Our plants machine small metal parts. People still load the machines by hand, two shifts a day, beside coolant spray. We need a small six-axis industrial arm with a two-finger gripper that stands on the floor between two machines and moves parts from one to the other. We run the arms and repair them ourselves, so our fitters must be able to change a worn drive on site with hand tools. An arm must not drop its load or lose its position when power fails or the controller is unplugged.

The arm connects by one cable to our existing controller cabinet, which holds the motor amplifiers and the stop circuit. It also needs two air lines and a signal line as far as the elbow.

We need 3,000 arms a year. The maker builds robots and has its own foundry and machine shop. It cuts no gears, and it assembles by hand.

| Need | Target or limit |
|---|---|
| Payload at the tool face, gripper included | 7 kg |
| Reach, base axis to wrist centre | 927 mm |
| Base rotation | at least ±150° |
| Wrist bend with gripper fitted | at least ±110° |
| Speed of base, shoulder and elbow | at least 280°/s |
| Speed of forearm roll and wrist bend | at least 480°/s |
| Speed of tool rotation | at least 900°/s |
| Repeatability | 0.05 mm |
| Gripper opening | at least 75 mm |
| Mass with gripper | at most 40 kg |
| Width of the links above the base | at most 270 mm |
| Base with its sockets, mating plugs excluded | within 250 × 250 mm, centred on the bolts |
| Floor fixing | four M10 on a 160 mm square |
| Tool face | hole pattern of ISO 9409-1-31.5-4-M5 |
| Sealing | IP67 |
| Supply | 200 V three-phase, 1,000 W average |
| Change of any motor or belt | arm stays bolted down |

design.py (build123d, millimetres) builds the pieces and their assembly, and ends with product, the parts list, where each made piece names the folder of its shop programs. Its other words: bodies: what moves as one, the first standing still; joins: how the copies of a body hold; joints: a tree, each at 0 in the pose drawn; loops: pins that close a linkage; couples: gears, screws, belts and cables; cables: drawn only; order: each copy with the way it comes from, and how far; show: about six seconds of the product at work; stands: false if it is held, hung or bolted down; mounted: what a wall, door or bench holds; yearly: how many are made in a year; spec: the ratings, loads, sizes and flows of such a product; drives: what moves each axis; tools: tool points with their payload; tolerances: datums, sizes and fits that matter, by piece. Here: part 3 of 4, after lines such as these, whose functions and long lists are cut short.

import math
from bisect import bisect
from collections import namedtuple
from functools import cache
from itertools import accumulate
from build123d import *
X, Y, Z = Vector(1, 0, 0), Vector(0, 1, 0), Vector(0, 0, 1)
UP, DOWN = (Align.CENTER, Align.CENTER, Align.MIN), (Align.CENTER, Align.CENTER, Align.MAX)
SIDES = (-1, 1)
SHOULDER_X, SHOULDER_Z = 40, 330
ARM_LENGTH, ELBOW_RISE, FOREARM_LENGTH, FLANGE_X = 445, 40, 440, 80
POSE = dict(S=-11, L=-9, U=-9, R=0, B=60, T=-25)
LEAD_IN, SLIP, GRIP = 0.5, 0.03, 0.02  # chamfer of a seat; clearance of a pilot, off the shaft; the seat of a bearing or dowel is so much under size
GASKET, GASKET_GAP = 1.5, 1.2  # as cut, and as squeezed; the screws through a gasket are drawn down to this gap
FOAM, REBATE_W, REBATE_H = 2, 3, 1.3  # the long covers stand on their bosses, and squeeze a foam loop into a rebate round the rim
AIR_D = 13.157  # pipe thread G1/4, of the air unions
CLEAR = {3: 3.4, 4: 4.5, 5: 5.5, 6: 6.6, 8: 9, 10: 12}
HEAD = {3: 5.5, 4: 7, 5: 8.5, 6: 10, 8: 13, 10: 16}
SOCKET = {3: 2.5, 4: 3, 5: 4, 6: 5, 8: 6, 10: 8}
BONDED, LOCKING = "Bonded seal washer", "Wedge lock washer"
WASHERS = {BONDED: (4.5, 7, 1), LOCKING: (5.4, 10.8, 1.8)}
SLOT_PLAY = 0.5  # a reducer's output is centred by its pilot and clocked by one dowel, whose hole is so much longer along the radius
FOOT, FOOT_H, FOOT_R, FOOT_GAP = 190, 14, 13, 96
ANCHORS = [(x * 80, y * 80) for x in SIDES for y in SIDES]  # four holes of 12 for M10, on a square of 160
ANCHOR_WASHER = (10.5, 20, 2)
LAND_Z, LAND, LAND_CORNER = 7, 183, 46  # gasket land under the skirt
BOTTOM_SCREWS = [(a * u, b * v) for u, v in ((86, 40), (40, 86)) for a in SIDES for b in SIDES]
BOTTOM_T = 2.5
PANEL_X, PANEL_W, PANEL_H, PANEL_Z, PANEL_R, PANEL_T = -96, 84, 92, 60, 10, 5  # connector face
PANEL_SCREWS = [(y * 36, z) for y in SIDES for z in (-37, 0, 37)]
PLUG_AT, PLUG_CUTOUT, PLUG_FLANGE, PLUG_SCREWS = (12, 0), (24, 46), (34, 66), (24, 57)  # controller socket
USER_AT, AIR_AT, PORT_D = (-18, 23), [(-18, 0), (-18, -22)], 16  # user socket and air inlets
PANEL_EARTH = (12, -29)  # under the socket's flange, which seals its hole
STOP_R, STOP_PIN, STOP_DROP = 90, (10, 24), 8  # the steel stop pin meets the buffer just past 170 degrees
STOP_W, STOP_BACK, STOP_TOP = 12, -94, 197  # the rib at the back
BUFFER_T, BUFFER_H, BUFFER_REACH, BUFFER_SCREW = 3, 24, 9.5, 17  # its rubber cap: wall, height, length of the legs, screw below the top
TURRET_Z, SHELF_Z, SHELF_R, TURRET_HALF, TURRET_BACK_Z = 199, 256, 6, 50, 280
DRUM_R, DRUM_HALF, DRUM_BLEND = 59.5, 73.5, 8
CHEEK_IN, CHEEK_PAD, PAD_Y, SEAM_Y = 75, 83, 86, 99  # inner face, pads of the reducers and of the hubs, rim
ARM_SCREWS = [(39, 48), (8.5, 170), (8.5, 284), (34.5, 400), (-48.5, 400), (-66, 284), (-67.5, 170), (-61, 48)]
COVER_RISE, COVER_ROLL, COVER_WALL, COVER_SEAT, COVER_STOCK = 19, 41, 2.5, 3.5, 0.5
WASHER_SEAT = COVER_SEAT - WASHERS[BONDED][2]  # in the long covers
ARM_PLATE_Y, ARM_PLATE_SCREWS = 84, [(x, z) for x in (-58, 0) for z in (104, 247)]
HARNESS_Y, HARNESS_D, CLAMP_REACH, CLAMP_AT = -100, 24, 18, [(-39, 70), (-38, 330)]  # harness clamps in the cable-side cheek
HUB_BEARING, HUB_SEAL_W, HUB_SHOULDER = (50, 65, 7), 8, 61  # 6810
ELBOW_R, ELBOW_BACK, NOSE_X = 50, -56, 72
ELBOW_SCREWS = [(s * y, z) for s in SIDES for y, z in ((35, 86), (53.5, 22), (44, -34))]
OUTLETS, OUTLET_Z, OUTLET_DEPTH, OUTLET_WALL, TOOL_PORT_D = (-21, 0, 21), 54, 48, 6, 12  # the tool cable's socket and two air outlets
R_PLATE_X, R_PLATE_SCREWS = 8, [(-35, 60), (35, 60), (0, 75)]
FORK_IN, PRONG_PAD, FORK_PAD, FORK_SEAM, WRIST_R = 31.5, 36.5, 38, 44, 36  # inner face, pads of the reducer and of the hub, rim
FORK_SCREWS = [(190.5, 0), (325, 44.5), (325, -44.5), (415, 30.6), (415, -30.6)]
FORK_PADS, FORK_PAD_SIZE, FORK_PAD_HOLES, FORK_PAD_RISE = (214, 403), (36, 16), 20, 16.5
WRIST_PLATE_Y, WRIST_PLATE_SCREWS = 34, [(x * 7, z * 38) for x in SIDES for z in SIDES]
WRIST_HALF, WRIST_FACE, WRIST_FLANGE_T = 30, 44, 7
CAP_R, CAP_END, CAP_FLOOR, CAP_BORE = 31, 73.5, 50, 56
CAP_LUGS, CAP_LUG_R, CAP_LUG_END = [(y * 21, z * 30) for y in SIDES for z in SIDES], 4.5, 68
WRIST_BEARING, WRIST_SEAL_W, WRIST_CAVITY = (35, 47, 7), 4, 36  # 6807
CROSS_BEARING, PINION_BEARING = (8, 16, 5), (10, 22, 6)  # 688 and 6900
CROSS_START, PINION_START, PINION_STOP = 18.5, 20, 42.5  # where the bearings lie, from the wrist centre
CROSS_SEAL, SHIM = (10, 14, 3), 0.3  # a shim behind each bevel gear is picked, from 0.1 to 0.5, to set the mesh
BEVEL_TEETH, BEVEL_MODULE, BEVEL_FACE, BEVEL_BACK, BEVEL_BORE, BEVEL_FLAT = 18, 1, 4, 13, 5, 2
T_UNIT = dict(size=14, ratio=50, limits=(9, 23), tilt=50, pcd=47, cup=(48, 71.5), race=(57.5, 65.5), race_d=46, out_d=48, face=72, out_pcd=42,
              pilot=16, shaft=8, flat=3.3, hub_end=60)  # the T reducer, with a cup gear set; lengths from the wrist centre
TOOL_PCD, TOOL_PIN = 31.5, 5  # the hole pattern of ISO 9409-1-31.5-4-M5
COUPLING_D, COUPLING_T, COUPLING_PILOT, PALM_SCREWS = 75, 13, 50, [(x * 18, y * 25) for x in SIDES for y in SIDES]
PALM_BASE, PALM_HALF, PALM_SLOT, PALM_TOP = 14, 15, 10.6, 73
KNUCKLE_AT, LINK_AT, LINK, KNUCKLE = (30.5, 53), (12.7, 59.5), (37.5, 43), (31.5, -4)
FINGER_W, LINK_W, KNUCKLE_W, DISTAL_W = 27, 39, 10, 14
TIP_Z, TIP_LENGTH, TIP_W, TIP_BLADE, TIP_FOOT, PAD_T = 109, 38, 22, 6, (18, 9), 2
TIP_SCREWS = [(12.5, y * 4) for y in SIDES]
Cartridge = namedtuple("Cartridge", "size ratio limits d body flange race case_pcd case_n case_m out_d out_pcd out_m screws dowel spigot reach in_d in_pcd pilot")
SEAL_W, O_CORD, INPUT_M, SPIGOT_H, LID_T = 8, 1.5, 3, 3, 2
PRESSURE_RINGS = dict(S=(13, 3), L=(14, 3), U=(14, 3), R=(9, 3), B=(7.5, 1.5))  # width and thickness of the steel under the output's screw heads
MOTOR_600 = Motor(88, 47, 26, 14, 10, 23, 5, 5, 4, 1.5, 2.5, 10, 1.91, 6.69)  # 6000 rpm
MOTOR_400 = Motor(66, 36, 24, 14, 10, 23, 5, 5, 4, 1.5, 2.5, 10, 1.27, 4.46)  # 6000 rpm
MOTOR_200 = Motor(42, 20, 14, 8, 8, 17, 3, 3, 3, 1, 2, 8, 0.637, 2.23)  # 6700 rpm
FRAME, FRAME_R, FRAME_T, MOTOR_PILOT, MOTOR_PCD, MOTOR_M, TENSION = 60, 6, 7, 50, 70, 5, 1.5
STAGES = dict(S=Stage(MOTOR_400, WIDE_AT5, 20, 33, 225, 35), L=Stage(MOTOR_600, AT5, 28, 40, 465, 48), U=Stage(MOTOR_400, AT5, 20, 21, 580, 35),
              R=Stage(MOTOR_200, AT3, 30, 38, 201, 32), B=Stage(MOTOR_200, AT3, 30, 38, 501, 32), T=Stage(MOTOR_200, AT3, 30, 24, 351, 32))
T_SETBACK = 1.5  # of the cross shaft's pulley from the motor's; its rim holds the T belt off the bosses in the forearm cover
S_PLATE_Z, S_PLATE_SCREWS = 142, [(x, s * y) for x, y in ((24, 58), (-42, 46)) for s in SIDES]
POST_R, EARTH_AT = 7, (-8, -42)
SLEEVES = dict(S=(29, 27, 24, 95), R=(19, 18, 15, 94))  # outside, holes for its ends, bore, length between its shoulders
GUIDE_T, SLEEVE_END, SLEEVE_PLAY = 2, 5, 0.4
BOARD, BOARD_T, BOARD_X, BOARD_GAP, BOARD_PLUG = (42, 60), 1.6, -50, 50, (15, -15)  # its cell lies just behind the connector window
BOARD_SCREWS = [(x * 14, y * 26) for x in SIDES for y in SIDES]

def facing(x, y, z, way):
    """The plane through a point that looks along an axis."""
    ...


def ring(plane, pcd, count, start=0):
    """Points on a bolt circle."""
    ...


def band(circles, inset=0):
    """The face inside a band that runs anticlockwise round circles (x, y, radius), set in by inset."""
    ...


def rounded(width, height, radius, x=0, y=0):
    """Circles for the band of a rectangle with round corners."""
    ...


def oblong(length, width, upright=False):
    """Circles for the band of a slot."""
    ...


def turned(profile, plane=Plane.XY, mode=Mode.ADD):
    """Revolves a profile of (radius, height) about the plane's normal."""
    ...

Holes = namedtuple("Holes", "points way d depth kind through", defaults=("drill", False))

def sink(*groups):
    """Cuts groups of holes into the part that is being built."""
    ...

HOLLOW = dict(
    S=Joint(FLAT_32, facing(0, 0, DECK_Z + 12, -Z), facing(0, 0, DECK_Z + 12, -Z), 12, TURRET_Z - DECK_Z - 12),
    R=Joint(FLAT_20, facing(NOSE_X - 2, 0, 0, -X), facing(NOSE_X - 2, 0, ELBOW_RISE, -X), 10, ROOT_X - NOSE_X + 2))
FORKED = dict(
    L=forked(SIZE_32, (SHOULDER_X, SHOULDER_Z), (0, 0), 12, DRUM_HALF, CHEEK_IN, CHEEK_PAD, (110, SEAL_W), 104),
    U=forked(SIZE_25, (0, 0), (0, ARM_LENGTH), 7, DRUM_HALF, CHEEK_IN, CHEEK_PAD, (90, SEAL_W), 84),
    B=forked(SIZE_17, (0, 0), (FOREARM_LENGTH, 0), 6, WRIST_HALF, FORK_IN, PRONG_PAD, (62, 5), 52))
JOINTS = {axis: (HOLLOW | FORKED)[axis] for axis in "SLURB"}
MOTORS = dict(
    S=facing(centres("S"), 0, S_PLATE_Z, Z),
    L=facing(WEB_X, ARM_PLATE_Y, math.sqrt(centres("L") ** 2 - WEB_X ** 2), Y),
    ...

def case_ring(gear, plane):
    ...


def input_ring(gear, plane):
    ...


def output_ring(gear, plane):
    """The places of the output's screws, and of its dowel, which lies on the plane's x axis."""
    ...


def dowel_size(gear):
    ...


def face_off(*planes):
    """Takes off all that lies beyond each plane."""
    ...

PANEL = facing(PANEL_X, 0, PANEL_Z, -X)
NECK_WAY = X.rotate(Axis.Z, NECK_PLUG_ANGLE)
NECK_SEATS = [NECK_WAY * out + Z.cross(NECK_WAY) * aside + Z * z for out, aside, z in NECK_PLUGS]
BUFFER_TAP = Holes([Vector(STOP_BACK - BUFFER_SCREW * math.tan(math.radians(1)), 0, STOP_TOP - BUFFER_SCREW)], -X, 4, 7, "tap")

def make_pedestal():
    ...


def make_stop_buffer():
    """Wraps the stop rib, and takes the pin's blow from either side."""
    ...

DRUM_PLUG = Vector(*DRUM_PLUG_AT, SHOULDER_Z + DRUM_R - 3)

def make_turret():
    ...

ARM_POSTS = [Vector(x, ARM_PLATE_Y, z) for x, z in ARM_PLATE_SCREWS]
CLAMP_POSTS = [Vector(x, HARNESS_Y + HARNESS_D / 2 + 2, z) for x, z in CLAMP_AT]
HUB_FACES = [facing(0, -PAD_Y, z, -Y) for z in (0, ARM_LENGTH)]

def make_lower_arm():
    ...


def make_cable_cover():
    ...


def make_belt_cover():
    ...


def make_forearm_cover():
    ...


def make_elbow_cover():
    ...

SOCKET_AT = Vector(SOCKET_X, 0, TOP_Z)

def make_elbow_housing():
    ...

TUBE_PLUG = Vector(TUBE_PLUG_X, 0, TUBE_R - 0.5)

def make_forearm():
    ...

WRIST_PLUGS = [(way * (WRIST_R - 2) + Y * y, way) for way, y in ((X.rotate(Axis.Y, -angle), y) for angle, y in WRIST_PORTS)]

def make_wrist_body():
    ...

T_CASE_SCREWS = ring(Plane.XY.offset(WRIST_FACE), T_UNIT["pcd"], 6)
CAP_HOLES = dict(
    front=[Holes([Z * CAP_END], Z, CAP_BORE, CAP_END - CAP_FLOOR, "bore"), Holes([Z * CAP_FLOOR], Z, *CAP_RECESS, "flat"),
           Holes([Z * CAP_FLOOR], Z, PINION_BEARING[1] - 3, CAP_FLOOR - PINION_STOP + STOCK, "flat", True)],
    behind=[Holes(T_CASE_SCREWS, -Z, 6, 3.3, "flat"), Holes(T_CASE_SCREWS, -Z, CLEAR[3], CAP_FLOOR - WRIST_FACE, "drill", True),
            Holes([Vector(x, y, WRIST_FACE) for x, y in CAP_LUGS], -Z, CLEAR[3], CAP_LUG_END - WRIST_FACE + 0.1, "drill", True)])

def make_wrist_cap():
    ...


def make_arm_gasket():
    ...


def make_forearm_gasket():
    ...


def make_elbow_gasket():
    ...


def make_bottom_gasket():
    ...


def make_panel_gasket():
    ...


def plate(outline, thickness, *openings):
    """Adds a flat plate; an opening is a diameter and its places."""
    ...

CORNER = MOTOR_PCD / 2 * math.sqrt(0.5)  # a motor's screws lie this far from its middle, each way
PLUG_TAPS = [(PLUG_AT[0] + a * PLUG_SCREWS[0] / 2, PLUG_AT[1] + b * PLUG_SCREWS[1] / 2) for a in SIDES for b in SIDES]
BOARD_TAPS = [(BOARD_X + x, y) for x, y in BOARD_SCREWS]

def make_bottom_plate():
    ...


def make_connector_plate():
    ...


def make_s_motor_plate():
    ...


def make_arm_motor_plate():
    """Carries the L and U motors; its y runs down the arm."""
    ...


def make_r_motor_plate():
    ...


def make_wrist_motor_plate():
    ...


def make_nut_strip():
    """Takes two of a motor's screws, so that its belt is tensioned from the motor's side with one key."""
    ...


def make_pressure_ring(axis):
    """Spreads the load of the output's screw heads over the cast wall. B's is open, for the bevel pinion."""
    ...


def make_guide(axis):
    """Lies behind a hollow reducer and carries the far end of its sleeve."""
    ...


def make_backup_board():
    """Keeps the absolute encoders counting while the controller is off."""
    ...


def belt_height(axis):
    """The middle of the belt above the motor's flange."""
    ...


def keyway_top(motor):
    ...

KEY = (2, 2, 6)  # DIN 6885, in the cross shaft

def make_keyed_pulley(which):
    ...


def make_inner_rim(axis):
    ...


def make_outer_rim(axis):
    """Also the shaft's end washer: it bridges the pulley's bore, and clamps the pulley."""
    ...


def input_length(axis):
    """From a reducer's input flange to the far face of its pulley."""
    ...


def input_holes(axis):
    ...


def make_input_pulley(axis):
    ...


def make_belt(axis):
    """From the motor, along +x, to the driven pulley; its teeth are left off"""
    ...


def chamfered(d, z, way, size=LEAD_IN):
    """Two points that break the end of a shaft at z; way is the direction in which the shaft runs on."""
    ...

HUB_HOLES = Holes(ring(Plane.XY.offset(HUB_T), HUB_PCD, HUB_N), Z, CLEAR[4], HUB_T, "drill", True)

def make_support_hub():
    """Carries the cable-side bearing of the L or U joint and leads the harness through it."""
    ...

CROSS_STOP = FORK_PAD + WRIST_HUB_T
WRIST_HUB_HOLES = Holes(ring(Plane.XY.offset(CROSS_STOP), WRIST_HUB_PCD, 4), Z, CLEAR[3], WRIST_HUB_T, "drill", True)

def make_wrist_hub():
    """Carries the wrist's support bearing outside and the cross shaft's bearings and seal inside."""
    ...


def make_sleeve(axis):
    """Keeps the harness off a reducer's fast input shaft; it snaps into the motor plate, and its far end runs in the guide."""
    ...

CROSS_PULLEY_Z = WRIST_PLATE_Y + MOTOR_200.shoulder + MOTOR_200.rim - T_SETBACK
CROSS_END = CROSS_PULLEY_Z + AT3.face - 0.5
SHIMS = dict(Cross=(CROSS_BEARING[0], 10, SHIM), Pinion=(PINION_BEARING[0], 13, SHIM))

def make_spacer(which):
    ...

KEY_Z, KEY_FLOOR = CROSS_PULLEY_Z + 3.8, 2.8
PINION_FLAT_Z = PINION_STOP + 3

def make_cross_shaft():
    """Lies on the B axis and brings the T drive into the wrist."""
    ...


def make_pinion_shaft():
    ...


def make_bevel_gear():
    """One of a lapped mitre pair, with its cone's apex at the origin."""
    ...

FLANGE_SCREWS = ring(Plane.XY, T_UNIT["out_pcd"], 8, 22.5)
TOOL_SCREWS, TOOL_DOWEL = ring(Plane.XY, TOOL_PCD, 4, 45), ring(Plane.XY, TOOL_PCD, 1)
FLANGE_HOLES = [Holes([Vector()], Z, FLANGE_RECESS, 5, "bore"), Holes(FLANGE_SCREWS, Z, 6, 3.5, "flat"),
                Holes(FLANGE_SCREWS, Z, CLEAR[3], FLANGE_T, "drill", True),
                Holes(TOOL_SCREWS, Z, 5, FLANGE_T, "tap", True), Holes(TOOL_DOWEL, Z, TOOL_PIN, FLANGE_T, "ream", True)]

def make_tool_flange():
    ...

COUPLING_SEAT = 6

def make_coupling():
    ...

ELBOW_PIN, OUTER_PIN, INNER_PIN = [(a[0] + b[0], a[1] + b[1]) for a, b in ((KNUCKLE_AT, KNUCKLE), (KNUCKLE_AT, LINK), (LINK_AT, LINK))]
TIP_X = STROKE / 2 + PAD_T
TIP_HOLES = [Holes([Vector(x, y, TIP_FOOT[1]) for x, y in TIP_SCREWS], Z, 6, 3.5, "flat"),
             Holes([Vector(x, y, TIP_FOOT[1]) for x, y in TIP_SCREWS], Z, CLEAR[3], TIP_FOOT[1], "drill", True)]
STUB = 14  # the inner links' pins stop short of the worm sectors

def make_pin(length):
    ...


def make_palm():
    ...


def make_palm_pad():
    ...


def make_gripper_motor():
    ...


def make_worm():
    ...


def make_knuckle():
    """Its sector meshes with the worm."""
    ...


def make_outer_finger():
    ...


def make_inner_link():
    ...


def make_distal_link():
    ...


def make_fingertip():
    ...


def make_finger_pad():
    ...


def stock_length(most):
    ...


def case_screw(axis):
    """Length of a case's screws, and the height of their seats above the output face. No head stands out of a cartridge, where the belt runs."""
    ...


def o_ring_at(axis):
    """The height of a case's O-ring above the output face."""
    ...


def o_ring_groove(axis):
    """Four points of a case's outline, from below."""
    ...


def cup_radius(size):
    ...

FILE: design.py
def output_taps(gear):
    depth = gear.race + 1 if isinstance(gear, Cartridge) else 2 * gear.out_m + 1
    return Holes(output_ring(gear, Plane.XY)[0], -Z if isinstance(gear, Cartridge) else Z, gear.out_m, depth, "tap", True)


def dowel_slot(gear, way, depth):
    """Cuts the dowel's slot into an output's face: close across, where it clocks the joint, and free along the radius."""
    width, (place,) = dowel_size(gear) + SLIP, output_ring(gear, Plane.XY)[1]
    extrude(Pos(place) * band(oblong(width + SLOT_PLAY, width)), depth, dir=-way, mode=Mode.SUBTRACT)


def input_taps(gear):
    return Holes(input_ring(gear, Plane.XY.offset(gear.reach)), Z, INPUT_M, 9, "tap", True)


def make_hollow_case(axis):
    """The crossed-roller bearing's outer ring and the circular spline."""
    gear = HOLLOW[axis].gear
    race, spline, pilot, back = gear.out_d / 2 + 0.1, cup_radius(gear.size) + 0.1, gear.body - SLIP, gear.cup - gear.length
    seats = case_ring(gear, Plane.XY)
    with BuildPart() as part:
        turned([(spline, -gear.length), *chamfered(pilot, -gear.length, 1), *o_ring_groove(axis), (pilot / 2, -gear.rear), (gear.d / 2 - 0.2, -gear.rear),
                (gear.d / 2 - 0.2, -gear.front), (race, -gear.front), (race, back), (spline, back)])
        sink(Holes(seats, Z, HEAD[gear.case_m] + 0.5, -case_screw(axis)[1]), Holes(seats, Z, CLEAR[gear.case_m], gear.rear))
    return part.part


def make_hollow_output(axis):
    """The bearing's inner ring and the flexspline cup."""
    gear = HOLLOW[axis].gear
    bore, cup, end = gear.in_d / 2 + 0.1, cup_radius(gear.size), 0.5 - gear.length
    with BuildPart() as part:
        turned([(bore, 0), *chamfered(gear.out_d - SLIP, 0, -1)[::-1], ((gear.out_d - SLIP) / 2, end + gear.cup), (cup, end + gear.cup), (cup, end),
                (cup - 0.7, end), (cup - 0.7, end + gear.cup), (bore, end + gear.cup)])
        sink(output_taps(gear))
        dowel_slot(gear, Z, 2 * gear.out_m)
    return part.part


def make_hollow_wave_generator(axis):
    gear = HOLLOW[axis].gear
    cam, end = cup_radius(gear.size) - 0.8, 1 - gear.length
    with BuildPart() as part:
        turned([(gear.pilot / 2, gear.reach), (gear.in_d / 2, gear.reach), (gear.in_d / 2, end + gear.cup / 2), (cam, end + gear.cup / 2), (cam, end),
                (gear.bore / 2, end), (gear.bore / 2, gear.reach - 2), (gear.pilot / 2, gear.reach - 2)])
        sink(input_taps(gear))
    return part.part


def make_cartridge_case(axis):
    """The crossed-roller bearing's outer ring, the body round the cup, the circular spline and the lid that carries the input.
    Its front is tapered to enter the seal."""
    gear = FORKED[axis].gear
    race, spline, body, pad = gear.out_d / 2 + 0.1, cup_radius(gear.size) + 0.1, gear.body - SLIP, gear.reach - gear.flange
    seats, hub, lid = case_ring(gear, Plane.XY.offset(gear.reach)), gear.in_d / 2 + 0.05, gear.reach - LID_T
    with BuildPart() as part:
        turned([(race, 1), (body / 2 - 1, 1), (body / 2, 3), *o_ring_groove(axis), (body / 2, pad), (gear.d / 2, pad), (gear.d / 2, gear.reach),
                (hub, gear.reach), (hub, lid), (spline, lid), (spline, gear.race), (race, gear.race)])
        sink(Holes(seats, Z, HEAD[gear.case_m] + 0.3, gear.reach - case_screw(axis)[1]), Holes(seats, Z, CLEAR[gear.case_m], gear.flange))
    return part.part


def make_cartridge_output(axis):
    """The bearing's inner ring and the flexspline cup."""
    gear = FORKED[axis].gear
    cup, spigot, end, floor = cup_radius(gear.size), gear.spigot - SLIP, gear.reach - LID_T - 0.5, gear.race + 0.5
    with BuildPart() as part:
        turned([(0, -SPIGOT_H), *chamfered(spigot, -SPIGOT_H, 1), (spigot / 2, 0), (gear.out_d / 2, 0), (gear.out_d / 2, floor), (cup, floor), (cup, end),
                (cup - 0.7, end), (cup - 0.7, floor + 1.5), (0, floor + 1.5)])
        sink(output_taps(gear))
        if gear.dowel:
            dowel_slot(gear, -Z, gear.race - 2)
    return part.part


def make_cartridge_wave_generator(axis):
    gear = FORKED[axis].gear
    cam, hub, top, lid, foot = cup_radius(gear.size) - 0.8, gear.in_d / 2, gear.reach, gear.reach - LID_T - 0.1, gear.race + 2.1
    with BuildPart() as part:
        turned([(0, foot), (5, foot), (5, top - 13), (hub, top - 13), (hub, top - gear.flange), (cam, top - gear.flange), (cam, lid), (hub, lid), (hub, top),
                (gear.pilot / 2, top), (gear.pilot / 2, top - 2), (0, top - 2)])
        sink(input_taps(gear))
    return part.part


T_CUP = cup_radius(T_UNIT["size"])
T_CASE_TAPS = Holes(ring(Plane.XY.offset(CAP_FLOOR), T_UNIT["pcd"], 6), -Z, 3, 6.5, "tap", True)
T_OUTPUT_TAPS = Holes([p + Z * T_UNIT["face"] for p in FLANGE_SCREWS], Z, 3, 7, "tap", True)


def make_t_case():
    (back, front), race, outside, mouth = T_UNIT["race"], T_UNIT["race_d"] / 2 + 0.1, CAP_BORE - SLIP, T_UNIT["cup"][0]
    with BuildPart() as part:
        turned([(T_CUP + 0.1, mouth), (T_CUP + 1.2, mouth), (T_CUP + 1.2, CAP_FLOOR), *chamfered(outside, CAP_FLOOR, 1), (outside / 2, front), (race, front),
                (race, back - 0.5), (T_CUP + 0.1, back - 0.5)])
        sink(T_CASE_TAPS)
    return part.part


def make_t_output():
    """The bearing's inner ring lies round the cup, whose floor is its face."""
    (back, front), (mouth, floor), race, track = T_UNIT["race"], T_UNIT["cup"], T_UNIT["race_d"] / 2, (T_UNIT["out_d"] - SLIP) / 2
    pilot, face = T_UNIT["pilot"] / 2, T_UNIT["face"]
    with BuildPart() as part:
        turned([(pilot, face), (track, face), (track, front + 0.5), (race, front + 0.5), (race, back), (T_CUP + 0.4, back), (T_CUP + 0.4, floor - 1),
                (T_CUP, floor - 1), (T_CUP, mouth), (T_CUP - 0.6, mouth), (T_CUP - 0.6, floor - 2), (pilot, floor - 2)])
        sink(T_OUTPUT_TAPS)
    return part.part


def make_t_wave_generator():
    end, hub, cam, mouth = T_UNIT["hub_end"], 6.75, T_CUP - 0.7, T_UNIT["cup"][0] + 0.5
    with BuildPart() as part:
        turned([(T_UNIT["shaft"] / 2, PINION_STOP), (hub, PINION_STOP), (hub, mouth), (cam, mouth), (cam, mouth + 6), (hub, mouth + 6), (hub, end + 2),
                (CLEAR[3] / 2, end + 2), (CLEAR[3] / 2, end), (T_UNIT["shaft"] / 2, end)])
        with Locations((T_UNIT["flat"] + 0.02, 0, PINION_FLAT_Z + 1)):
            Box(1.5, 5, end - PINION_FLAT_Z - 1, align=(Align.MIN, Align.CENTER, Align.MIN))
    return part.part


MOTOR_SEATS = ring(Plane.XY.offset(-FRAME_T), MOTOR_PCD, 4, 45)
ROTOR_R, TAIL_R, ENCODER_R, PLUG_X, PLUG_Y, PLUG_H = 16, 4, 20, 13, 24.5, 8


def motor_body(start, length):
    """Adds a length of the frame, whose corners are fluted for the screws and their key."""
    extrude(Plane.XY.offset(start) * band(rounded(FRAME, FRAME, 14)), -length)
    sink(Holes([Vector(p.X, p.Y, start) for p in MOTOR_SEATS], Z, 2 * MOTOR_M, length))


def shaft_tap(motor):
    return Holes([Z * motor.reach], Z, motor.end_m, 2 * motor.end_m + 1, "tap", True)


def make_stator(motor):
    with BuildPart() as part:
        motor_body(0, motor.stator)
        extrude(band(rounded(FRAME, FRAME, FRAME_R)), FRAME_T, dir=-Z)
        Cylinder(MOTOR_PILOT / 2, 2.5, align=UP)
        turned([(0, 3), (motor.shaft / 2 + 2.05, 3), (motor.shaft / 2 + 2.05, -8), (ROTOR_R + 0.5, -8), (ROTOR_R + 0.5, 4 - motor.stator),
                (TAIL_R + 0.05, 4 - motor.stator), (TAIL_R + 0.05, -motor.stator), (0, -motor.stator)], mode=Mode.SUBTRACT)
        sink(Holes(MOTOR_SEATS, -Z, CLEAR[MOTOR_M], FRAME_T))
    return part.part


def make_rotor(motor):
    shaft, end, disc = motor.shaft / 2, -motor.stator - motor.brake - 6, -motor.stator - 4
    with BuildPart() as part:
        turned([(0, motor.reach), *chamfered(motor.shaft, motor.reach, -1)[::-1], (shaft, motor.shoulder), (shaft + 2, motor.shoulder), (shaft + 2, -8.5),
                (ROTOR_R, -8.5), (ROTOR_R, 4.5 - motor.stator),
                (TAIL_R, 4.5 - motor.stator), (TAIL_R, disc), (ROTOR_R + 4, disc), (ROTOR_R + 4, disc - 2), (TAIL_R, disc - 2), (TAIL_R, end + 2),
                (ROTOR_R - 2, end + 2), (ROTOR_R - 2, end + 1), (0, end + 1)])
        with Locations((shaft - 1, 0, motor.shoulder + motor.rim)):
            Box(keyway_top(motor) - shaft + 0.8, motor.key, motor.reach - motor.shoulder - motor.rim - 1, align=(Align.MIN, Align.CENTER, Align.MIN))
        sink(shaft_tap(motor))
    return part.part


def make_brake(motor):
    """Spring-applied, round the rotor's disc; it carries the keyed plug for motor and brake."""
    top, end = -motor.stator, -motor.stator - motor.brake
    with BuildPart() as part:
        motor_body(top, motor.brake)
        extrude(Plane.XY.offset(end) * band(rounded(motor.plug, motor.plug, 2, PLUG_X, PLUG_Y)), -PLUG_H)
        turned([(0, top), (TAIL_R + 0.05, top), (TAIL_R + 0.05, top - 3.8), (ROTOR_R + 4.5, top - 3.8), (ROTOR_R + 4.5, top - 6.2), (TAIL_R + 0.05, top - 6.2),
                (TAIL_R + 0.05, end), (0, end)], mode=Mode.SUBTRACT)
    return part.part


def make_encoder(motor):
    top = -motor.stator - motor.brake
    with BuildPart() as part:
        turned([(ROTOR_R, top), (ENCODER_R, top), *chamfered(2 * ENCODER_R, top - motor.encoder, 1, 2)[::-1], (0, top - motor.encoder), (0, top - 7),
                (ROTOR_R, top - 7)])
        extrude(Plane.XY.offset(top) * band([(PLUG_X, -PLUG_Y, 5), (10, -19, 5)]), -PLUG_H)
    return part.part


# ---- Standard parts

@cache
def make_screw(standard, m, length):
    """ISO 4762 cap screw, ISO 7380 button head or ISO 2338 dowel; a screw bears on z = 0."""
    with BuildPart() as part:
        if standard == "ISO2338":
            turned([(0, 0), *chamfered(m, 0, 1, m / 10), *chamfered(m, length, -1, m / 10), (0, length)])
        else:
            top = m if standard == "ISO4762" else 0.55 * m
            button = [(0.95 * m, 0), (0.95 * m, 0.1 * m), (0.75 * m, 0.35 * m), (0.42 * m, top)]
            head = [(HEAD[m] / 2, 0), *chamfered(HEAD[m], top, -1, m / 10)] if standard == "ISO4762" else button
            turned([(0, -length), *chamfered(m, -length, 1, min(0.12 * m, 0.6)), (m / 2, 0), *head, (0, top)])
            with BuildSketch(Plane.XY.offset(top)):
                RegularPolygon(SOCKET[m] / 2 * (1 if standard == "ISO4762" else 0.8), 6, major_radius=False)
            extrude(amount=-0.55 * top, mode=Mode.SUBTRACT)
    return part.part


def make_anchor_bolt():
    """M10 x 35; the 19 mm that lie in the floor are left off"""
    with BuildPart() as part:
        add(make_screw("ISO4762", 10, 35))
        face_off(facing(0, 0, -FOOT_H - ANCHOR_WASHER[2], -Z))
    return part.part


@cache
def make_ring(bore, outside, width):
    with BuildPart() as part:
        turned([(bore / 2, 0), (outside / 2, 0), (outside / 2, width), (bore / 2, width)])
    return part.part


def make_inner_ring(bore, outside, width):
    return make_ring(bore, bore + 0.32 * (outside - bore), width)


def make_outer_ring(bore, outside, width):
    """With the balls and shields."""
    inside = (bore + 0.32 * (outside - bore)) / 2 + 0.04
    race = outside / 2 - 0.16 * (outside - bore)
    with BuildPart() as part:
        turned([(inside, 0.3), (race, 0.3), (race, 0), (outside / 2, 0), (outside / 2, width), (race, width), (race, width - 0.3), (inside, width - 0.3)])
    return part.part


@cache
def make_lip_seal(shaft, outside, width):
    """Its back lies on z = 0 and its lip points to -z; its rubber case is 0.2 over its bore."""
    r, big, skin, lip = shaft / 2, outside / 2 + 0.1, min(1.5, width / 4), min(1.8, 0.2 * (outside - shaft))
    with BuildPart() as part:
        turned([(r + 0.3 * lip, 0), (big, 0), (big, -width), (big - skin, -width), (big - skin, -skin), (r + lip, -skin), (r + 0.9 * lip, -0.85 * width),
                (r + lip / 3, -0.85 * width), (r - 0.15, -0.65 * width), (r + 0.3 * lip, -0.4 * width)])
    return part.part


@cache
def make_o_ring(bore):
    with BuildPart() as part:
        Torus((bore + O_CORD) / 2, O_CORD / 2)
    return part.part


def make_key():
    with BuildPart() as part:
        extrude(band(oblong(KEY[2], KEY[0], True)), KEY[1], dir=Z)
    return part.part


def hexagon(across, start, height):
    with BuildSketch(Plane.XY.offset(start)) as face:
        RegularPolygon(across / 2, 6, major_radius=False)
    extrude(face.sketch, height)


SPACER_TAP = Holes([Z * BOARD_GAP], Z, 3, 6, "tap", True)


def make_board_spacer():
    with BuildPart() as part:
        hexagon(5.5, 0, BOARD_GAP)
        Cylinder(1.5, MOTOR_400.plate, align=DOWN)
        sink(SPACER_TAP)
    return part.part


PLUG_BACK, PORT_BACK, PORT_THREAD = 14, 12, 6

def make_controller_socket():
    """Keyed by one cut corner."""
    with BuildPart() as part:
        extrude(band(rounded(*PLUG_FLANGE, 4)), 3, dir=Z)
        extrude(band(rounded(PLUG_CUTOUT[0] + 6, PLUG_CUTOUT[1] + 2, 4)), 11, dir=Z)
        extrude(band(rounded(*PLUG_CUTOUT, 3), 0.2), PLUG_BACK, dir=-Z)
        mouth = rounded(*PLUG_CUTOUT, 3)
        mouth[0] = (mouth[0][0] - 5, mouth[0][1] + 5, 8)
        extrude(Plane.XY.offset(2) * band(mouth), 10, mode=Mode.SUBTRACT)
        with Locations((0, 0, 2)), GridLocations(4.5, 2.2, 4, 18):
            Cylinder(0.7, 6, align=UP)
        sink(Holes([Vector(x - PLUG_AT[0], y - PLUG_AT[1], 3) for x, y in PLUG_TAPS], Z, CLEAR[3], 3))
    return part.part


def make_user_socket():
    """With its dust cap on."""
    with BuildPart() as part:
        turned([(0, -PORT_BACK), (6, -PORT_BACK), (6, -PORT_THREAD), (PORT_D / 2, -PORT_THREAD), (PORT_D / 2, 0), (10.5, 0), (10.5, 2), (9.5, 2),
                *chamfered(19, 7, -1, 1), (0, 7)])
    return part.part


def make_air_union():
    """An Rc 1/4 port outside, plugged; push-in for a 4 mm tube inside."""
    with BuildPart() as part:
        turned([(0, -PORT_BACK), (5, -PORT_BACK), (5, -PORT_THREAD), (AIR_D / 2, -PORT_THREAD), (AIR_D / 2, 0), (0, 0)])
        hexagon(17, 0, 8)
        sink(Holes([Z * 8], Z, AIR_D, 1), Holes([Z * 8], Z, 6, 5))
    return part.part


TOOL_SOCKET_H, TOOL_PLUG_H = 11, 18
TOOL_PLUG_TAP = Holes([Z * TOOL_SOCKET_H], Z, TOOL_PORT_D, PORT_THREAD + 1, "tap", True)


def make_tool_socket():
    """For the gripper's cable."""
    with BuildPart() as part:
        turned([(0, -PORT_BACK), (5, -PORT_BACK), (5, -PORT_THREAD), (TOOL_PORT_D / 2, -PORT_THREAD), (TOOL_PORT_D / 2, 0), (7.2, 0), (7.2, TOOL_SOCKET_H),
                (0, TOOL_SOCKET_H)])
        hexagon(15, 0, 3)
        sink(TOOL_PLUG_TAP)
    return part.part


def make_tool_plug():
    with BuildPart() as part:
        turned([(0, -PORT_THREAD), *chamfered(TOOL_PORT_D, -PORT_THREAD, 1), (TOOL_PORT_D / 2, 0), (7.2, 0), (7.2, 7), (6, 7), (6, TOOL_PLUG_H - 6),
                (3.5, TOOL_PLUG_H), (0, TOOL_PLUG_H)])
    return part.part


LUG_T, LUG_REACH, LUG_H = 1, 7.5, 10


def make_earth_lug():
    """A ring terminal whose barrel is bent up."""
    with BuildPart() as part:
        plate([(0, 0, 4), (-LUG_REACH, 0, 2.2)], LUG_T, (4.3, [(0, 0)]))
        with Locations((-LUG_REACH, 0, 0)):
            Cylinder(2, LUG_H, align=UP)
    return part.part


CLIP_T = 1.5
TOOL_CLIP = (4.1, 10)  # bore, and how far it lies from its screw


def make_clip(bore, reach):
    """A P-clip: its screw at the origin, its eye along y at x = reach."""
    eye = facing(reach, 0, bore / 2 + 2, Y)
    with BuildPart() as part:
        with Locations(eye):
            Cylinder(bore / 2 + CLIP_T, 9)
        with Locations((-4.5, 0, 0)):
            Box(reach + 4.5, 9, CLIP_T, align=(Align.MIN, Align.CENTER, Align.MIN))
        with Locations(eye):
            Cylinder(bore / 2, 9, mode=Mode.SUBTRACT)
        sink(Holes([Z * CLIP_T], Z, CLEAR[4], CLIP_T))
    return part.part


# ---- Where the links stand

BASE = Location()
TURRET = Rot(0, 0, POSE["S"])
ARM = TURRET * Pos(SHOULDER_X, 0, SHOULDER_Z) * Rot(0, POSE["L"], 0)
ELBOW = ARM * Pos(0, 0, ARM_LENGTH) * Rot(0, -POSE["U"], 0)
FOREARM = ELBOW * Pos(0, 0, ELBOW_RISE) * Rot(POSE["R"], 0, 0)
WRIST = FOREARM * Pos(FOREARM_LENGTH, 0, 0) * Rot(0, POSE["B"], 0)
NOSE = WRIST * facing(0, 0, 0, X).location
CROSS = WRIST * facing(0, 0, 0, -Y).location
PRONG = FOREARM * facing(FOREARM_LENGTH, 0, 0, -Y).location
TOOL = WRIST * Pos(FLANGE_X, 0, 0) * Rot(0, 90, 0) * Rot(0, 0, POSE["T"])
PINION = NOSE * Rot(0, 0, 180 / BEVEL_TEETH)
GRIPPER = TOOL * Pos(0, 0, COUPLING_T)
FINGERS = [GRIPPER, GRIPPER * Rot(0, 0, 180)]
LINKS = dict(base=BASE, turret=TURRET, arm=ARM, elbow=ELBOW, forearm=FOREARM, wrist=WRIST, flange=TOOL)
DRUM_OF = dict(S="turret", L="turret", U="elbow", R="forearm", B="wrist")
CARRIER = dict(S="base", L="arm", U="arm", R="elbow", B="forearm", T="forearm")

DRUM = {a: LINKS[DRUM_OF[a]] * j.drum.location for a, j in JOINTS.items()}
SEAT = {a: LINKS[CARRIER[a]] * j.seat.location for a, j in JOINTS.items()}
CASE, OUTPUT = [{a: (first if a in HOLLOW else second)[a] for a in JOINTS} for first, second in ((DRUM, SEAT), (SEAT, DRUM))]
CASE_OF, OUTPUT_OF = [{a: (first if a in HOLLOW else second)[a] for a in JOINTS} for first, second in ((DRUM_OF, CARRIER), (CARRIER, DRUM_OF))]
INPUT = {a: SEAT[a] * Pos(0, 0, j.gear.reach) for a, j in JOINTS.items()}
RING = {a: OUTPUT[a] * (Pos(0, 0, j.wall) if a in HOLLOW else Pos(0, 0, -j.wall) * Rot(180, 0, 0)) for a, j in JOINTS.items()}
MOTOR = {a: LINKS[CARRIER[a]] * plane.location for a, plane in MOTORS.items()}
SUPPORT = dict(L=TURRET * facing(SHOULDER_X, -DRUM_HALF, SHOULDER_Z, -Y).location, U=ELBOW * facing(0, -DRUM_HALF, 0, -Y).location)
HUBS = [ARM * face.location for face in HUB_FACES]
ARM_SIDES = [ARM * facing(0, s * SEAM_Y, 0, Y * s).location for s in SIDES]
FORK_SIDES = [FOREARM * facing(0, s * FORK_SEAM, 0, Y * s).location for s in SIDES]
ELBOW_RIM = ELBOW * Plane((ELBOW_BACK, 0, 0), x_dir=-Y, z_dir=-X).location
UNDERSIDE = facing(0, 0, LAND_Z, -Z).location
ON_GASKET, IN_GAP, IN_REBATE = Pos(0, 0, GASKET_GAP), Pos(0, 0, (GASKET_GAP - GASKET) / 2), Pos(0, 0, -(REBATE_H + FOAM) / 2)
PANEL_FACE = PANEL.location * ON_GASKET * Pos(0, 0, PANEL_T)
OUTLET_FACE = ELBOW_RIM * ON_GASKET * Pos(0, OUTLET_Z, OUTLET_DEPTH)
S_PLATE, ARM_PLATE, R_PLATE = Pos(0, 0, S_PLATE_Z), ARM * facing(0, ARM_PLATE_Y, 0, Y).location, ELBOW * facing(R_PLATE_X, 0, 0, X).location
BOARD_AT = facing(BOARD_X, 0, S_PLATE_Z - BOARD_GAP, -Z).location
STRIPS = [MOTOR[a] * Pos(0, s * CORNER, stage.motor.plate) for a, stage in STAGES.items() for s in SIDES]
GUIDE = {a: CASE[a] * Pos(0, 0, -JOINTS[a].gear.length - GUIDE_T - 0.15) for a in SLEEVES}
EARTHS = {"S earth": ("base", facing(*EARTH_AT, S_PLATE_Z, -Z).location), "panel earth": ("base", PANEL_FACE * facing(*PANEL_EARTH, -PANEL_T, -Z).location),
          "turret earth": ("turret", RING["L"] * Pos(0, 0, PRESSURE_RINGS["L"][1]))}
BUFFER = Pos(STOP_BACK, 0, STOP_TOP)
TOOL_SOCKET = OUTLET_FACE * Pos(OUTLETS[0], 0)
HARNESS_CLIPS = [ARM * facing(*p, -Y).location for p in CLAMP_POSTS]
TOOL_CLIPS = [FORK_SIDES[1] * Pos(x, -FORK_PAD_HOLES / 2, FORK_PAD_RISE) * Rot(0, 0, 90) for x in FORK_PADS]
TIPS = [f * Pos(TIP_X, 0, TIP_Z) for f in FINGERS]


def point(place, *xyz):
    return (place * Pos(*xyz)).position


def toward(place, way=Z):
    return point(place, way) - place.position


def up(place, z):
    return place * Pos(0, 0, z)


def on_shaft(axis, what):
    """Where a piece sits on a motor's shaft."""
    motor, belt = STAGES[axis][:2]
    pulley = motor.shoulder + motor.rim
    return up(MOTOR[axis], dict(inner=motor.shoulder, pulley=pulley, outer=pulley + belt.face, screw=pulley + belt.face + motor.outer_rim)[what])


def belt_place(axis):
    middle = up(MOTOR[axis], belt_height(axis) - (T_SETBACK / 2 if axis == "T" else 0))
    reach, normal = (PRONG if axis == "T" else SEAT[axis]).position - middle.position, toward(middle)
    return Plane(middle.position, x_dir=reach - normal * reach.dot(normal), z_dir=normal).location


def pin_places(points, y):
    return [f * facing(x, y, z, Y).location for f in FINGERS for x, z in points]


# ---- Screws and dowels, set by set. Screws are class 12.9, set with thread locker. Plugs, screws that pass through the skin without a bonded
# washer, and the metal faces under the reducers' outputs, the hubs, the wrist cap and the tool flange get liquid gasket. Neither is drawn

Fixing = namedtuple("Fixing", "body size places way washer")
FIXINGS = {}


def fix(role, body, frame, points, m, length, way=Z, standard="ISO4762", washer=None):
    """A set of screws whose heads, or the washers under them, bear at the points of a frame and look along way."""
    places = [frame * Plane(Vector(p), z_dir=way).offset(WASHERS[washer][2] if washer else 0).location for p in points]
    FIXINGS[role] = Fixing(body, (standard, m, length), places, toward(frame, way), washer)


def at_height(points, z):
    return [(p[0], p[1], z) for p in map(tuple, points)]


for axis, (gear, _, _, wall, *_) in JOINTS.items():
    thickness, dowel = PRESSURE_RINGS[axis][1], stock_length(2 * wall - 2)
    (screws, dowels), (length, seat) = output_ring(gear, Plane.XY.offset(thickness)), case_screw(axis)
    fix(f"{axis} case", CASE_OF[axis], CASE[axis], case_ring(gear, Plane.XY.offset(seat)), gear.case_m, length)
    fix(f"{axis} output", OUTPUT_OF[axis], RING[axis], screws, gear.out_m, stock_length(wall + thickness + 1.8 * gear.out_m))
    if dowels:
        fix(f"{axis} dowel", OUTPUT_OF[axis], OUTPUT[axis], at_height(dowels, -dowel / 2), dowel_size(gear), dowel, standard="ISO2338")
    fix(f"{axis} pulley", f"{axis} input", INPUT[axis], input_holes(axis).points, INPUT_M, stock_length(input_length(axis) + 8))
for axis, (motor, belt, *_) in STAGES.items():
    overhang = motor.shoulder + motor.rim + belt.face + motor.outer_rim - motor.reach
    fix(f"{axis} motor", CARRIER[axis], MOTOR[axis], MOTOR_SEATS, MOTOR_M, 16, -Z)
    head = dict(standard="ISO7380", washer=LOCKING if axis in "LU" else None)  # wide on the rim and low under the covers; L's and U's grip is short
    fix(f"{axis} shaft", f"{axis} rotor", on_shaft(axis, "screw"), [(0, 0, 0)], motor.end_m, stock_length(overhang + 2 * motor.end_m + 0.5), **head)
for role, (body, place) in EARTHS.items():
    fix(role, body, place, [(0, 0, LUG_T)], 4, 5)
for axis, hub in zip("LU", HUBS):
    fix(f"{axis} hub", "arm", hub, HUB_HOLES.points, 4, 10)
for axis in "BT":
    fix(f"{axis} plate", "forearm", MOTOR[axis], at_height(WRIST_PLATE_SCREWS, MOTOR_200.plate), 4, 10)
for k, side in enumerate(SIDES):
    fix(f"arm cover {k}", "arm", ARM_SIDES[k], [(x, -side * z, WASHER_SEAT) for x, z in ARM_SCREWS], 4, 10, washer=BONDED)
    fix(f"forearm cover {k}", "forearm", FORK_SIDES[k], at_height(FORK_SCREWS, WASHER_SEAT), 4, 10, washer=BONDED)
    fix(f"tip {k}", f"finger {k}", TIPS[k], at_height(TIP_SCREWS, TIP_FOOT[1] - TIP_HOLES[0].depth), 3, 10)
fix("S plate", "base", BASE, at_height(S_PLATE_SCREWS, S_PLATE_Z), 5, 14, -Z, washer=LOCKING)
fix("arm plate", "arm", ARM, [p + Y * MOTOR_600.plate for p in ARM_POSTS], 5, 14, Y, washer=LOCKING)
fix("R plate", "elbow", R_PLATE, at_height(R_PLATE_SCREWS, 0), 5, 14, -Z, washer=LOCKING)
fix("board", "base", BOARD_AT, at_height(BOARD_SCREWS, BOARD_T), 3, 6)
fix("buffer", "base", BASE, [BUFFER_TAP.points[0] - X * BUFFER_T], 4, 8, -X, "ISO7380")
fix("stop pin", "turret", TURRET, [(STOP_R, 0, TURRET_Z - STOP_DROP + STOP_PIN[1])], *STOP_PIN, -Z, "ISO2338")
fix("bottom", "base", UNDERSIDE * ON_GASKET, at_height(BOTTOM_SCREWS, BOTTOM_T), 4, 10, standard="ISO7380")
fix("panel", "base", PANEL_FACE, at_height(PANEL_SCREWS, 0), 4, 12)
fix("socket", "base", PANEL_FACE, at_height(PLUG_TAPS, 3), 3, 8)
fix("neck plugs", "base", BASE, NECK_SEATS, 6, 6, NECK_WAY, "ISO7380")
fix("drum plug", "turret", TURRET, [DRUM_PLUG], 8, 8)
fix("harness clips", "arm", ARM, [p - Y * CLIP_T for p in CLAMP_POSTS], 4, 6, -Y)
fix("elbow cover", "elbow", ELBOW_RIM * ON_GASKET, at_height(ELBOW_SCREWS, COVER_SEAT), 4, 12)
fix("tube plug", "forearm", FOREARM, [TUBE_PLUG], 6, 6, standard="ISO7380")
fix("tool clips", "forearm", FORK_SIDES[1], [(x, -FORK_PAD_HOLES / 2, FORK_PAD_RISE + CLIP_T) for x in FORK_PADS], 4, 6)
fix("wrist hub", "forearm", PRONG, WRIST_HUB_HOLES.points, 3, 8, standard="ISO7380")
fix("cross shaft", "cross shaft", CROSS, [(0, 0, CROSS_END + 0.5 + MOTOR_200.outer_rim)], 3, 8)
fix("pinion", "T input", NOSE, [(0, 0, T_UNIT["hub_end"] + 2)], 3, 8)
fix("T case", "wrist", NOSE, at_height(T_CASE_SCREWS, WRIST_FACE + CAP_HOLES["behind"][0].depth), 3, 8, -Z)
fix("cap", "wrist", NOSE, at_height(CAP_LUGS, CAP_LUG_END), 3, 30)
for k, (seat, port) in enumerate(WRIST_PLUGS):
    fix(f"wrist plug {k}", "wrist", WRIST, [seat], 4, 6, port, "ISO7380")
fix("flange", "flange", TOOL, at_height(FLANGE_SCREWS, -FLANGE_HOLES[1].depth), 3, 10)
fix("tool dowel", "flange", TOOL, at_height(TOOL_DOWEL, -6), TOOL_PIN, 12, standard="ISO2338")
fix("coupling", "flange", TOOL, at_height(TOOL_SCREWS, COUPLING_SEAT), 5, 12)
fix("palm", "flange", GRIPPER, at_height(PALM_SCREWS, PALM_BASE - 6), 5, 16)


def size_name(standard, m, length):
    return dict(ISO4762="Screw M", ISO7380="Button screw M", ISO2338="Dowel ")[standard] + f"{m}x{length}"


def fixings(standard, m, length):
    return [place * make_screw(standard, m, length) for f in FIXINGS.values() if f.size == (standard, m, length) for place in f.places]


def washers(kind):
    return [up(place, -WASHERS[kind][2]) * make_ring(*WASHERS[kind]) for f in FIXINGS.values() if f.washer == kind for place in f.places]


def copy_names(role, piece):
    """Numbers a set's copies on from those of the sets before it; piece gives a set's piece."""
    fixing, before = FIXINGS[role], list(FIXINGS.values())[:list(FIXINGS).index(role)]
    first = sum(len(f.places) for f in before if piece(f) == piece(fixing))
    return [f"{piece(fixing)}-{first + k + 1}" for k in range(len(fixing.places))]


def fixing_names(role):
    return copy_names(role, lambda f: size_name(*f.size))


def washer_names(role):
    return copy_names(role, lambda f: f.washer) if FIXINGS[role].washer else []


def copies(part, places):
    return [place * part for place in places]


def of(table, axes):
    return [table[a] for a in axes]


def seal_size(axis):
    """Shaft, outside and width of the seal in a drum's mouth."""
    gear = JOINTS[axis].gear
    return (gear.body, *FORKED[axis].seal) if axis in FORKED else (gear.out_d, gear.d, SEAL_W)


def lip_seal(axis):
    joint = JOINTS[axis]
    return up(DRUM[axis], joint.mouth - 0.5 if axis in FORKED else SEAL_W + 0.5 - joint.gear.front) * make_lip_seal(*seal_size(axis))


def o_ring(axis):
    return up(CASE[axis], o_ring_at(axis)) * make_o_ring(JOINTS[axis].gear.body - 2.5)


SUPPORT_BEARINGS = [up(s, -HUB_SEAL_W - 1 - HUB_BEARING[2]) for s in SUPPORT.values()]
WRIST_BEARING_AT = up(CROSS, WRIST_HALF - WRIST_SEAL_W - WRIST_BEARING[2])
CROSS_BEARINGS = [up(CROSS, z) for z in (CROSS_START, CROSS_STOP - CROSS_BEARING[2])]
PINION_BEARINGS = [up(NOSE, z) for z in (PINION_START, PINION_STOP - PINION_BEARING[2])]

if __name__ == "__main__":
    assembly = Compound(children=[
        BASE * make_pedestal(),  # Pedestal-1
        TURRET * make_turret(),  # Turret-1
        ARM * make_lower_arm(),  # Lower arm-1
        ELBOW * make_elbow_housing(),  # Elbow housing-1
        FOREARM * make_forearm(),  # Forearm-1
        WRIST * make_wrist_body(),  # Wrist body-1
        NOSE * make_wrist_cap(),  # Wrist cap-1
        TOOL * make_tool_flange(),  # Tool flange-1
        ARM_SIDES[0] * make_cable_cover(),  # Cable cover-1
        ARM_SIDES[1] * make_belt_cover(),  # Belt cover-1
        ELBOW_RIM * ON_GASKET * make_elbow_cover(),  # Elbow cover-1
        *copies(make_forearm_cover(), FORK_SIDES),  # Forearm cover
        *copies(make_arm_gasket(), [ARM_SIDES[0] * IN_REBATE, up(ARM_SIDES[1] * IN_REBATE, FOAM) * Rot(180, 0, 0)]),  # Arm gasket
        *copies(make_forearm_gasket(), [s * IN_REBATE for s in FORK_SIDES]),  # Forearm gasket
        ELBOW_RIM * IN_GAP * make_elbow_gasket(),  # Elbow gasket-1
        UNDERSIDE * IN_GAP * make_bottom_gasket(),  # Bottom gasket-1
        PANEL.location * IN_GAP * make_panel_gasket(),  # Panel gasket-1
        UNDERSIDE * ON_GASKET * make_bottom_plate(),  # Bottom plate-1
        PANEL.location * ON_GASKET * make_connector_plate(),  # Connector plate-1
        S_PLATE * make_s_motor_plate(),  # S motor plate-1
        ARM_PLATE * make_arm_motor_plate(),  # Arm motor plate-1
        R_PLATE * make_r_motor_plate(),  # R motor plate-1
        *copies(make_wrist_motor_plate(), of(MOTOR, "BT")),  # Wrist motor plate
        *copies(make_nut_strip(), STRIPS),  # Nut strip
        RING["S"] * make_pressure_ring("S"),  # S pressure ring-1
        RING["L"] * make_pressure_ring("L"),  # L pressure ring-1
        RING["U"] * make_pressure_ring("U"),  # U pressure ring-1
        RING["R"] * make_pressure_ring("R"),  # R pressure ring-1
        RING["B"] * make_pressure_ring("B"),  # B pressure ring-1
        BUFFER * make_stop_buffer(),  # Stop buffer-1
        BOARD_AT * make_backup_board(),  # Backup board-1
        *copies(make_board_spacer(), [facing(x, y, S_PLATE_Z, -Z).location for x, y in BOARD_TAPS]),  # Board spacer
        *copies(make_support_hub(), HUBS),  # Support hub
        PRONG * make_wrist_hub(),  # Wrist hub-1
        up(S_PLATE, MOTOR_400.plate) * make_sleeve("S"),  # S sleeve-1
        R_PLATE * Pos(0, ELBOW_RISE, MOTOR_200.plate) * make_sleeve("R"),  # R sleeve-1
        GUIDE["S"] * make_guide("S"),  # S guide-1
        GUIDE["R"] * make_guide("R"),  # R guide-1
        on_shaft("L", "pulley") * make_keyed_pulley("L"),  # Large motor pulley-1
        on_shaft("S", "pulley") * make_keyed_pulley("S"),  # Wide motor pulley-1
        on_shaft("U", "pulley") * make_keyed_pulley("U"),  # Medium motor pulley-1
        *copies(make_keyed_pulley("R"), [on_shaft(a, "pulley") for a in "RBT"]),  # Small motor pulley
        on_shaft("L", "inner") * make_inner_rim("L"),  # Large inner rim-1
        *copies(make_inner_rim("S"), [on_shaft(a, "inner") for a in "SU"]),  # Medium inner rim
        *copies(make_inner_rim("R"), [on_shaft(a, "inner") for a in "RBT"]),  # Small inner rim
        on_shaft("L", "outer") * make_outer_rim("L"),  # Large outer rim-1
        *copies(make_outer_rim("S"), [on_shaft(a, "outer") for a in "SU"]),  # Medium outer rim
        *copies(make_outer_rim("R"), [*[on_shaft(a, "outer") for a in "RBT"], up(CROSS, CROSS_END + 0.5)]),  # Small outer rim
        INPUT["S"] * make_input_pulley("S"),  # S pulley-1
        INPUT["L"] * make_input_pulley("L"),  # L pulley-1
        INPUT["U"] * make_input_pulley("U"),  # U pulley-1
        INPUT["R"] * make_input_pulley("R"),  # R pulley-1
        INPUT["B"] * make_input_pulley("B"),  # B pulley-1
        up(CROSS, CROSS_PULLEY_Z) * make_keyed_pulley("cross"),  # T pulley-1
        belt_place("S") * make_belt("S"),  # S belt-1
        belt_place("L") * make_belt("L"),  # L belt-1
        belt_place("U") * make_belt("U"),  # U belt-1
        belt_place("R") * make_belt("R"),  # R belt-1
        belt_place("B") * make_belt("B"),  # B belt-1
        belt_place("T") * make_belt("T"),  # T belt-1
        CROSS * make_cross_shaft(),  # Cross shaft-1
        PINION * make_pinion_shaft(),  # Pinion shaft-1
        *copies(make_bevel_gear(), [CROSS, PINION]),  # Bevel gear
        up(CROSS_BEARINGS[0], CROSS_BEARING[2]) * make_spacer("cross"),  # Cross spacer-1
        up(CROSS, CROSS_STOP) * make_spacer("pulley"),  # Pulley spacer-1
        up(PINION_BEARINGS[0], PINION_BEARING[2]) * make_spacer("pinion"),  # Pinion spacer-1
        up(PINION_BEARINGS[0], PINION_BEARING[2]) * make_spacer("outer"),  # Outer spacer-1
        up(CROSS, CROSS_START - SHIM) * make_ring(*SHIMS["Cross"]),  # Cross shim-1
        up(NOSE, PINION_START - SHIM) * make_ring(*SHIMS["Pinion"]),  # Pinion shim-1
        CROSS * facing(KEY_FLOOR, 0, KEY_Z, X).location * make_key(),  # Key-1
        CASE["S"] * make_hollow_case("S"),  # Flat 32 case-1
        OUTPUT["S"] * make_hollow_output("S"),  # Flat 32 output-1
        SEAT["S"] * make_hollow_wave_generator("S"),  # Flat 32 wave generator-1
        o_ring("S"),  # Flat 32 O-ring-1
        lip_seal("S"),  # Flat 32 seal-1
        CASE["L"] * make_cartridge_case("L"),  # Size 32 case-1
        OUTPUT["L"] * make_cartridge_output("L"),  # Size 32 output-1
        SEAT["L"] * make_cartridge_wave_generator("L"),  # Size 32 wave generator-1
        o_ring("L"),  # Size 32 O-ring-1
        lip_seal("L"),  # Size 32 seal-1
        CASE["U"] * make_cartridge_case("U"),  # Size 25 case-1
        OUTPUT["U"] * make_cartridge_output("U"),  # Size 25 output-1
        SEAT["U"] * make_cartridge_wave_generator("U"),  # Size 25 wave generator-1
        o_ring("U"),  # Size 25 O-ring-1
        lip_seal("U"),  # Size 25 seal-1
        CASE["R"] * make_hollow_case("R"),  # Size 20 case-1
        OUTPUT["R"] * make_hollow_output("R"),  # Size 20 output-1
        SEAT["R"] * make_hollow_wave_generator("R"),  # Size 20 wave generator-1
        o_ring("R"),  # Size 20 O-ring-1
        lip_seal("R"),  # Size 20 seal-1
        CASE["B"] * make_cartridge_case("B"),  # Size 17 case-1
        OUTPUT["B"] * make_cartridge_output("B"),  # Size 17 output-1
        SEAT["B"] * make_cartridge_wave_generator("B"),  # Size 17 wave generator-1
        o_ring("B"),  # Size 17 O-ring-1
        lip_seal("B"),  # Size 17 seal-1
        NOSE * make_t_case(),  # Size 14 case-1
        up(TOOL, -FLANGE_X) * make_t_output(),  # Size 14 output-1
        PINION * make_t_wave_generator(),  # Size 14 wave generator-1
        *copies(make_stator(MOTOR_400), of(MOTOR, "SU")),  # 400 W stator
        *copies(make_rotor(MOTOR_400), of(MOTOR, "SU")),  # 400 W rotor
        *copies(make_brake(MOTOR_400), of(MOTOR, "SU")),  # 400 W brake
        *copies(make_encoder(MOTOR_400), of(MOTOR, "SU")),  # 400 W encoder
        *copies(make_stator(MOTOR_600), of(MOTOR, "L")),  # 600 W stator
        *copies(make_rotor(MOTOR_600), of(MOTOR, "L")),  # 600 W rotor
        *copies(make_brake(MOTOR_600), of(MOTOR, "L")),  # 600 W brake
        *copies(make_encoder(MOTOR_600), of(MOTOR, "L")),  # 600 W encoder
        *copies(make_stator(MOTOR_200), of(MOTOR, "RBT")),  # 200 W stator
        *copies(make_rotor(MOTOR_200), of(MOTOR, "RBT")),  # 200 W rotor
        *copies(make_brake(MOTOR_200), of(MOTOR, "RBT")),  # 200 W brake
        *copies(make_encoder(MOTOR_200), of(MOTOR, "RBT")),  # 200 W encoder
        up(CROSS_BEARINGS[1], -1) * make_lip_seal(*CROSS_SEAL),  # Cross seal-1
        up(NOSE, CAP_END - 0.5) * make_lip_seal(T_UNIT["out_d"], CAP_BORE, WRIST_SEAL_W),  # Size 14 seal-1
        *copies(make_lip_seal(*HUB_BEARING[:2], HUB_SEAL_W), [up(s, -0.5) for s in SUPPORT.values()]),  # Hub seal
        up(CROSS, WRIST_HALF) * make_lip_seal(*WRIST_BEARING[:2], WRIST_SEAL_W),  # Wrist seal-1
        *copies(make_inner_ring(*HUB_BEARING), SUPPORT_BEARINGS),  # Hub bearing inner
        *copies(make_outer_ring(*HUB_BEARING), SUPPORT_BEARINGS),  # Hub bearing outer
        WRIST_BEARING_AT * make_inner_ring(*WRIST_BEARING),  # Wrist bearing inner-1
        WRIST_BEARING_AT * make_outer_ring(*WRIST_BEARING),  # Wrist bearing outer-1
        *copies(make_inner_ring(*CROSS_BEARING), CROSS_BEARINGS),  # Cross bearing inner
        *copies(make_outer_ring(*CROSS_BEARING), CROSS_BEARINGS),  # Cross bearing outer
        *copies(make_inner_ring(*PINION_BEARING), PINION_BEARINGS),  # Pinion bearing inner
        *copies(make_outer_ring(*PINION_BEARING), PINION_BEARINGS),  # Pinion bearing outer
        PANEL_FACE * Pos(*PLUG_AT) * make_controller_socket(),  # Controller socket-1
        *copies(make_user_socket(), [PANEL_FACE * Pos(*USER_AT), ELBOW * Pos(SOCKET_AT)]),  # User socket
        *copies(make_air_union(), [*[PANEL_FACE * Pos(*p) for p in AIR_AT], *[OUTLET_FACE * Pos(x, 0) for x in OUTLETS[1:]]]),  # Air union
        TOOL_SOCKET * make_tool_socket(),  # Tool socket-1
        up(TOOL_SOCKET, TOOL_SOCKET_H) * make_tool_plug(),  # Tool plug-1
        *copies(make_earth_lug(), [place for _, place in EARTHS.values()]),  # Earth lug
        *copies(make_clip(HARNESS_D, CLAMP_REACH), HARNESS_CLIPS),  # Harness clip
        *copies(make_clip(*TOOL_CLIP), TOOL_CLIPS),  # Tool cable clip
        *copies(make_ring(*ANCHOR_WASHER), [Pos(x, y, FOOT_H) for x, y in ANCHORS]),  # Anchor washer

        *copies(make_anchor_bolt(), [Pos(x, y, FOOT_H + ANCHOR_WASHER[2]) for x, y in ANCHORS]),  # Anchor bolt
        TOOL * make_coupling(),  # Coupling-1
        GRIPPER * make_palm(),  # Gripper palm-1
        GRIPPER * make_palm_pad(),  # Gripper palm pad-1
        GRIPPER * make_gripper_motor(),  # Gripper motor-1
        GRIPPER * make_worm(),  # Gripper worm-1
        *copies(make_knuckle(), FINGERS),  # Gripper knuckle
        *copies(make_outer_finger(), FINGERS),  # Gripper outer finger
        *copies(make_inner_link(), FINGERS),  # Gripper inner link
        *copies(make_distal_link(), FINGERS),  # Gripper distal link
        *copies(make_pin(2 * PALM_HALF + 0.6), pin_places([KNUCKLE_AT], 0)),  # Gripper knuckle pin
        *copies(make_pin(FINGER_W + 0.6), pin_places([ELBOW_PIN, OUTER_PIN], 0)),  # Gripper finger pin
        *copies(make_pin(LINK_W + 0.6), pin_places([INNER_PIN], 0)),  # Gripper link pin
        *copies(make_pin(STUB), [p for s in SIDES for p in pin_places([LINK_AT], s * (LINK_W + 0.6 - STUB) / 2)]),  # Gripper stub pin
        *copies(make_fingertip(), TIPS),  # Fingertip
        *copies(make_finger_pad(), [t * facing(0, 0, (TIP_LENGTH + 1) / 2, -X).location for t in TIPS]),  # Finger pad
        *fixings("ISO4762", 3, 6),  # Screw M3x6
        *fixings("ISO4762", 3, 8),  # Screw M3x8
        *fixings("ISO4762", 3, 10),  # Screw M3x10
        *fixings("ISO4762", 3, 16),  # Screw M3x16
        *fixings("ISO4762", 3, 20),  # Screw M3x20
        *fixings("ISO4762", 3, 25),  # Screw M3x25
        *fixings("ISO4762", 3, 30),  # Screw M3x30
        *fixings("ISO4762", 3, 40),  # Screw M3x40
        *fixings("ISO4762", 4, 5),  # Screw M4x5
        *fixings("ISO4762", 4, 6),  # Screw M4x6
        *fixings("ISO4762", 4, 10),  # Screw M4x10
        *fixings("ISO4762", 4, 12),  # Screw M4x12
        *fixings("ISO4762", 4, 16),  # Screw M4x16
        *fixings("ISO4762", 4, 20),  # Screw M4x20
        *fixings("ISO4762", 5, 12),  # Screw M5x12
        *fixings("ISO4762", 5, 14),  # Screw M5x14
        *fixings("ISO4762", 5, 16),  # Screw M5x16
        *fixings("ISO4762", 6, 20),  # Screw M6x20
        *fixings("ISO4762", 6, 25),  # Screw M6x25
        *fixings("ISO4762", 8, 8),  # Screw M8x8
        *fixings("ISO4762", 8, 25),  # Screw M8x25
        *fixings("ISO7380", 3, 8),  # Button screw M3x8
        *fixings("ISO7380", 4, 6),  # Button screw M4x6
        *fixings("ISO7380", 4, 8),  # Button screw M4x8
        *fixings("ISO7380", 4, 10),  # Button screw M4x10
        *fixings("ISO7380", 5, 12),  # Button screw M5x12
        *fixings("ISO7380", 5, 16),  # Button screw M5x16
        *fixings("ISO7380", 6, 6),  # Button screw M6x6
        *fixings("ISO2338", 4, 16),  # Dowel 4x16
        *fixings("ISO2338", 5, 12),  # Dowel 5x12
        *fixings("ISO2338", 6, 20),  # Dowel 6x20
        *fixings("ISO2338", 10, 24),  # Dowel 10x24
        *washers(BONDED),  # Bonded seal washer
        *washers(LOCKING),  # Wedge lock washer
    ])


# ---- The product

BLUE = "#0f52b4 paint"
UNIT = dict(S=("Flat 32", 1), L=("Size 32", 1), U=("Size 25", 1), R=("Size 20", 1), B=("Size 17", 1), T=("Size 14", 1))
UNIT_GRAMS = dict(S=(1365, 1140, 660), L=(915, 510, 445), U=(540, 280, 265), R=(485, 350, 380), B=(155, 80, 75), T=(130, 100, 50))
SERVO = dict(S=("400 W", 1), U=("400 W", 2), L=("600 W", 1), R=("200 W", 1), B=("200 W", 2), T=("200 W", 3))
RIMS = dict(S=("Medium", 1), L=("Large", 1), U=("Medium", 2), R=("Small", 1), B=("Small", 2), T=("Small", 3))
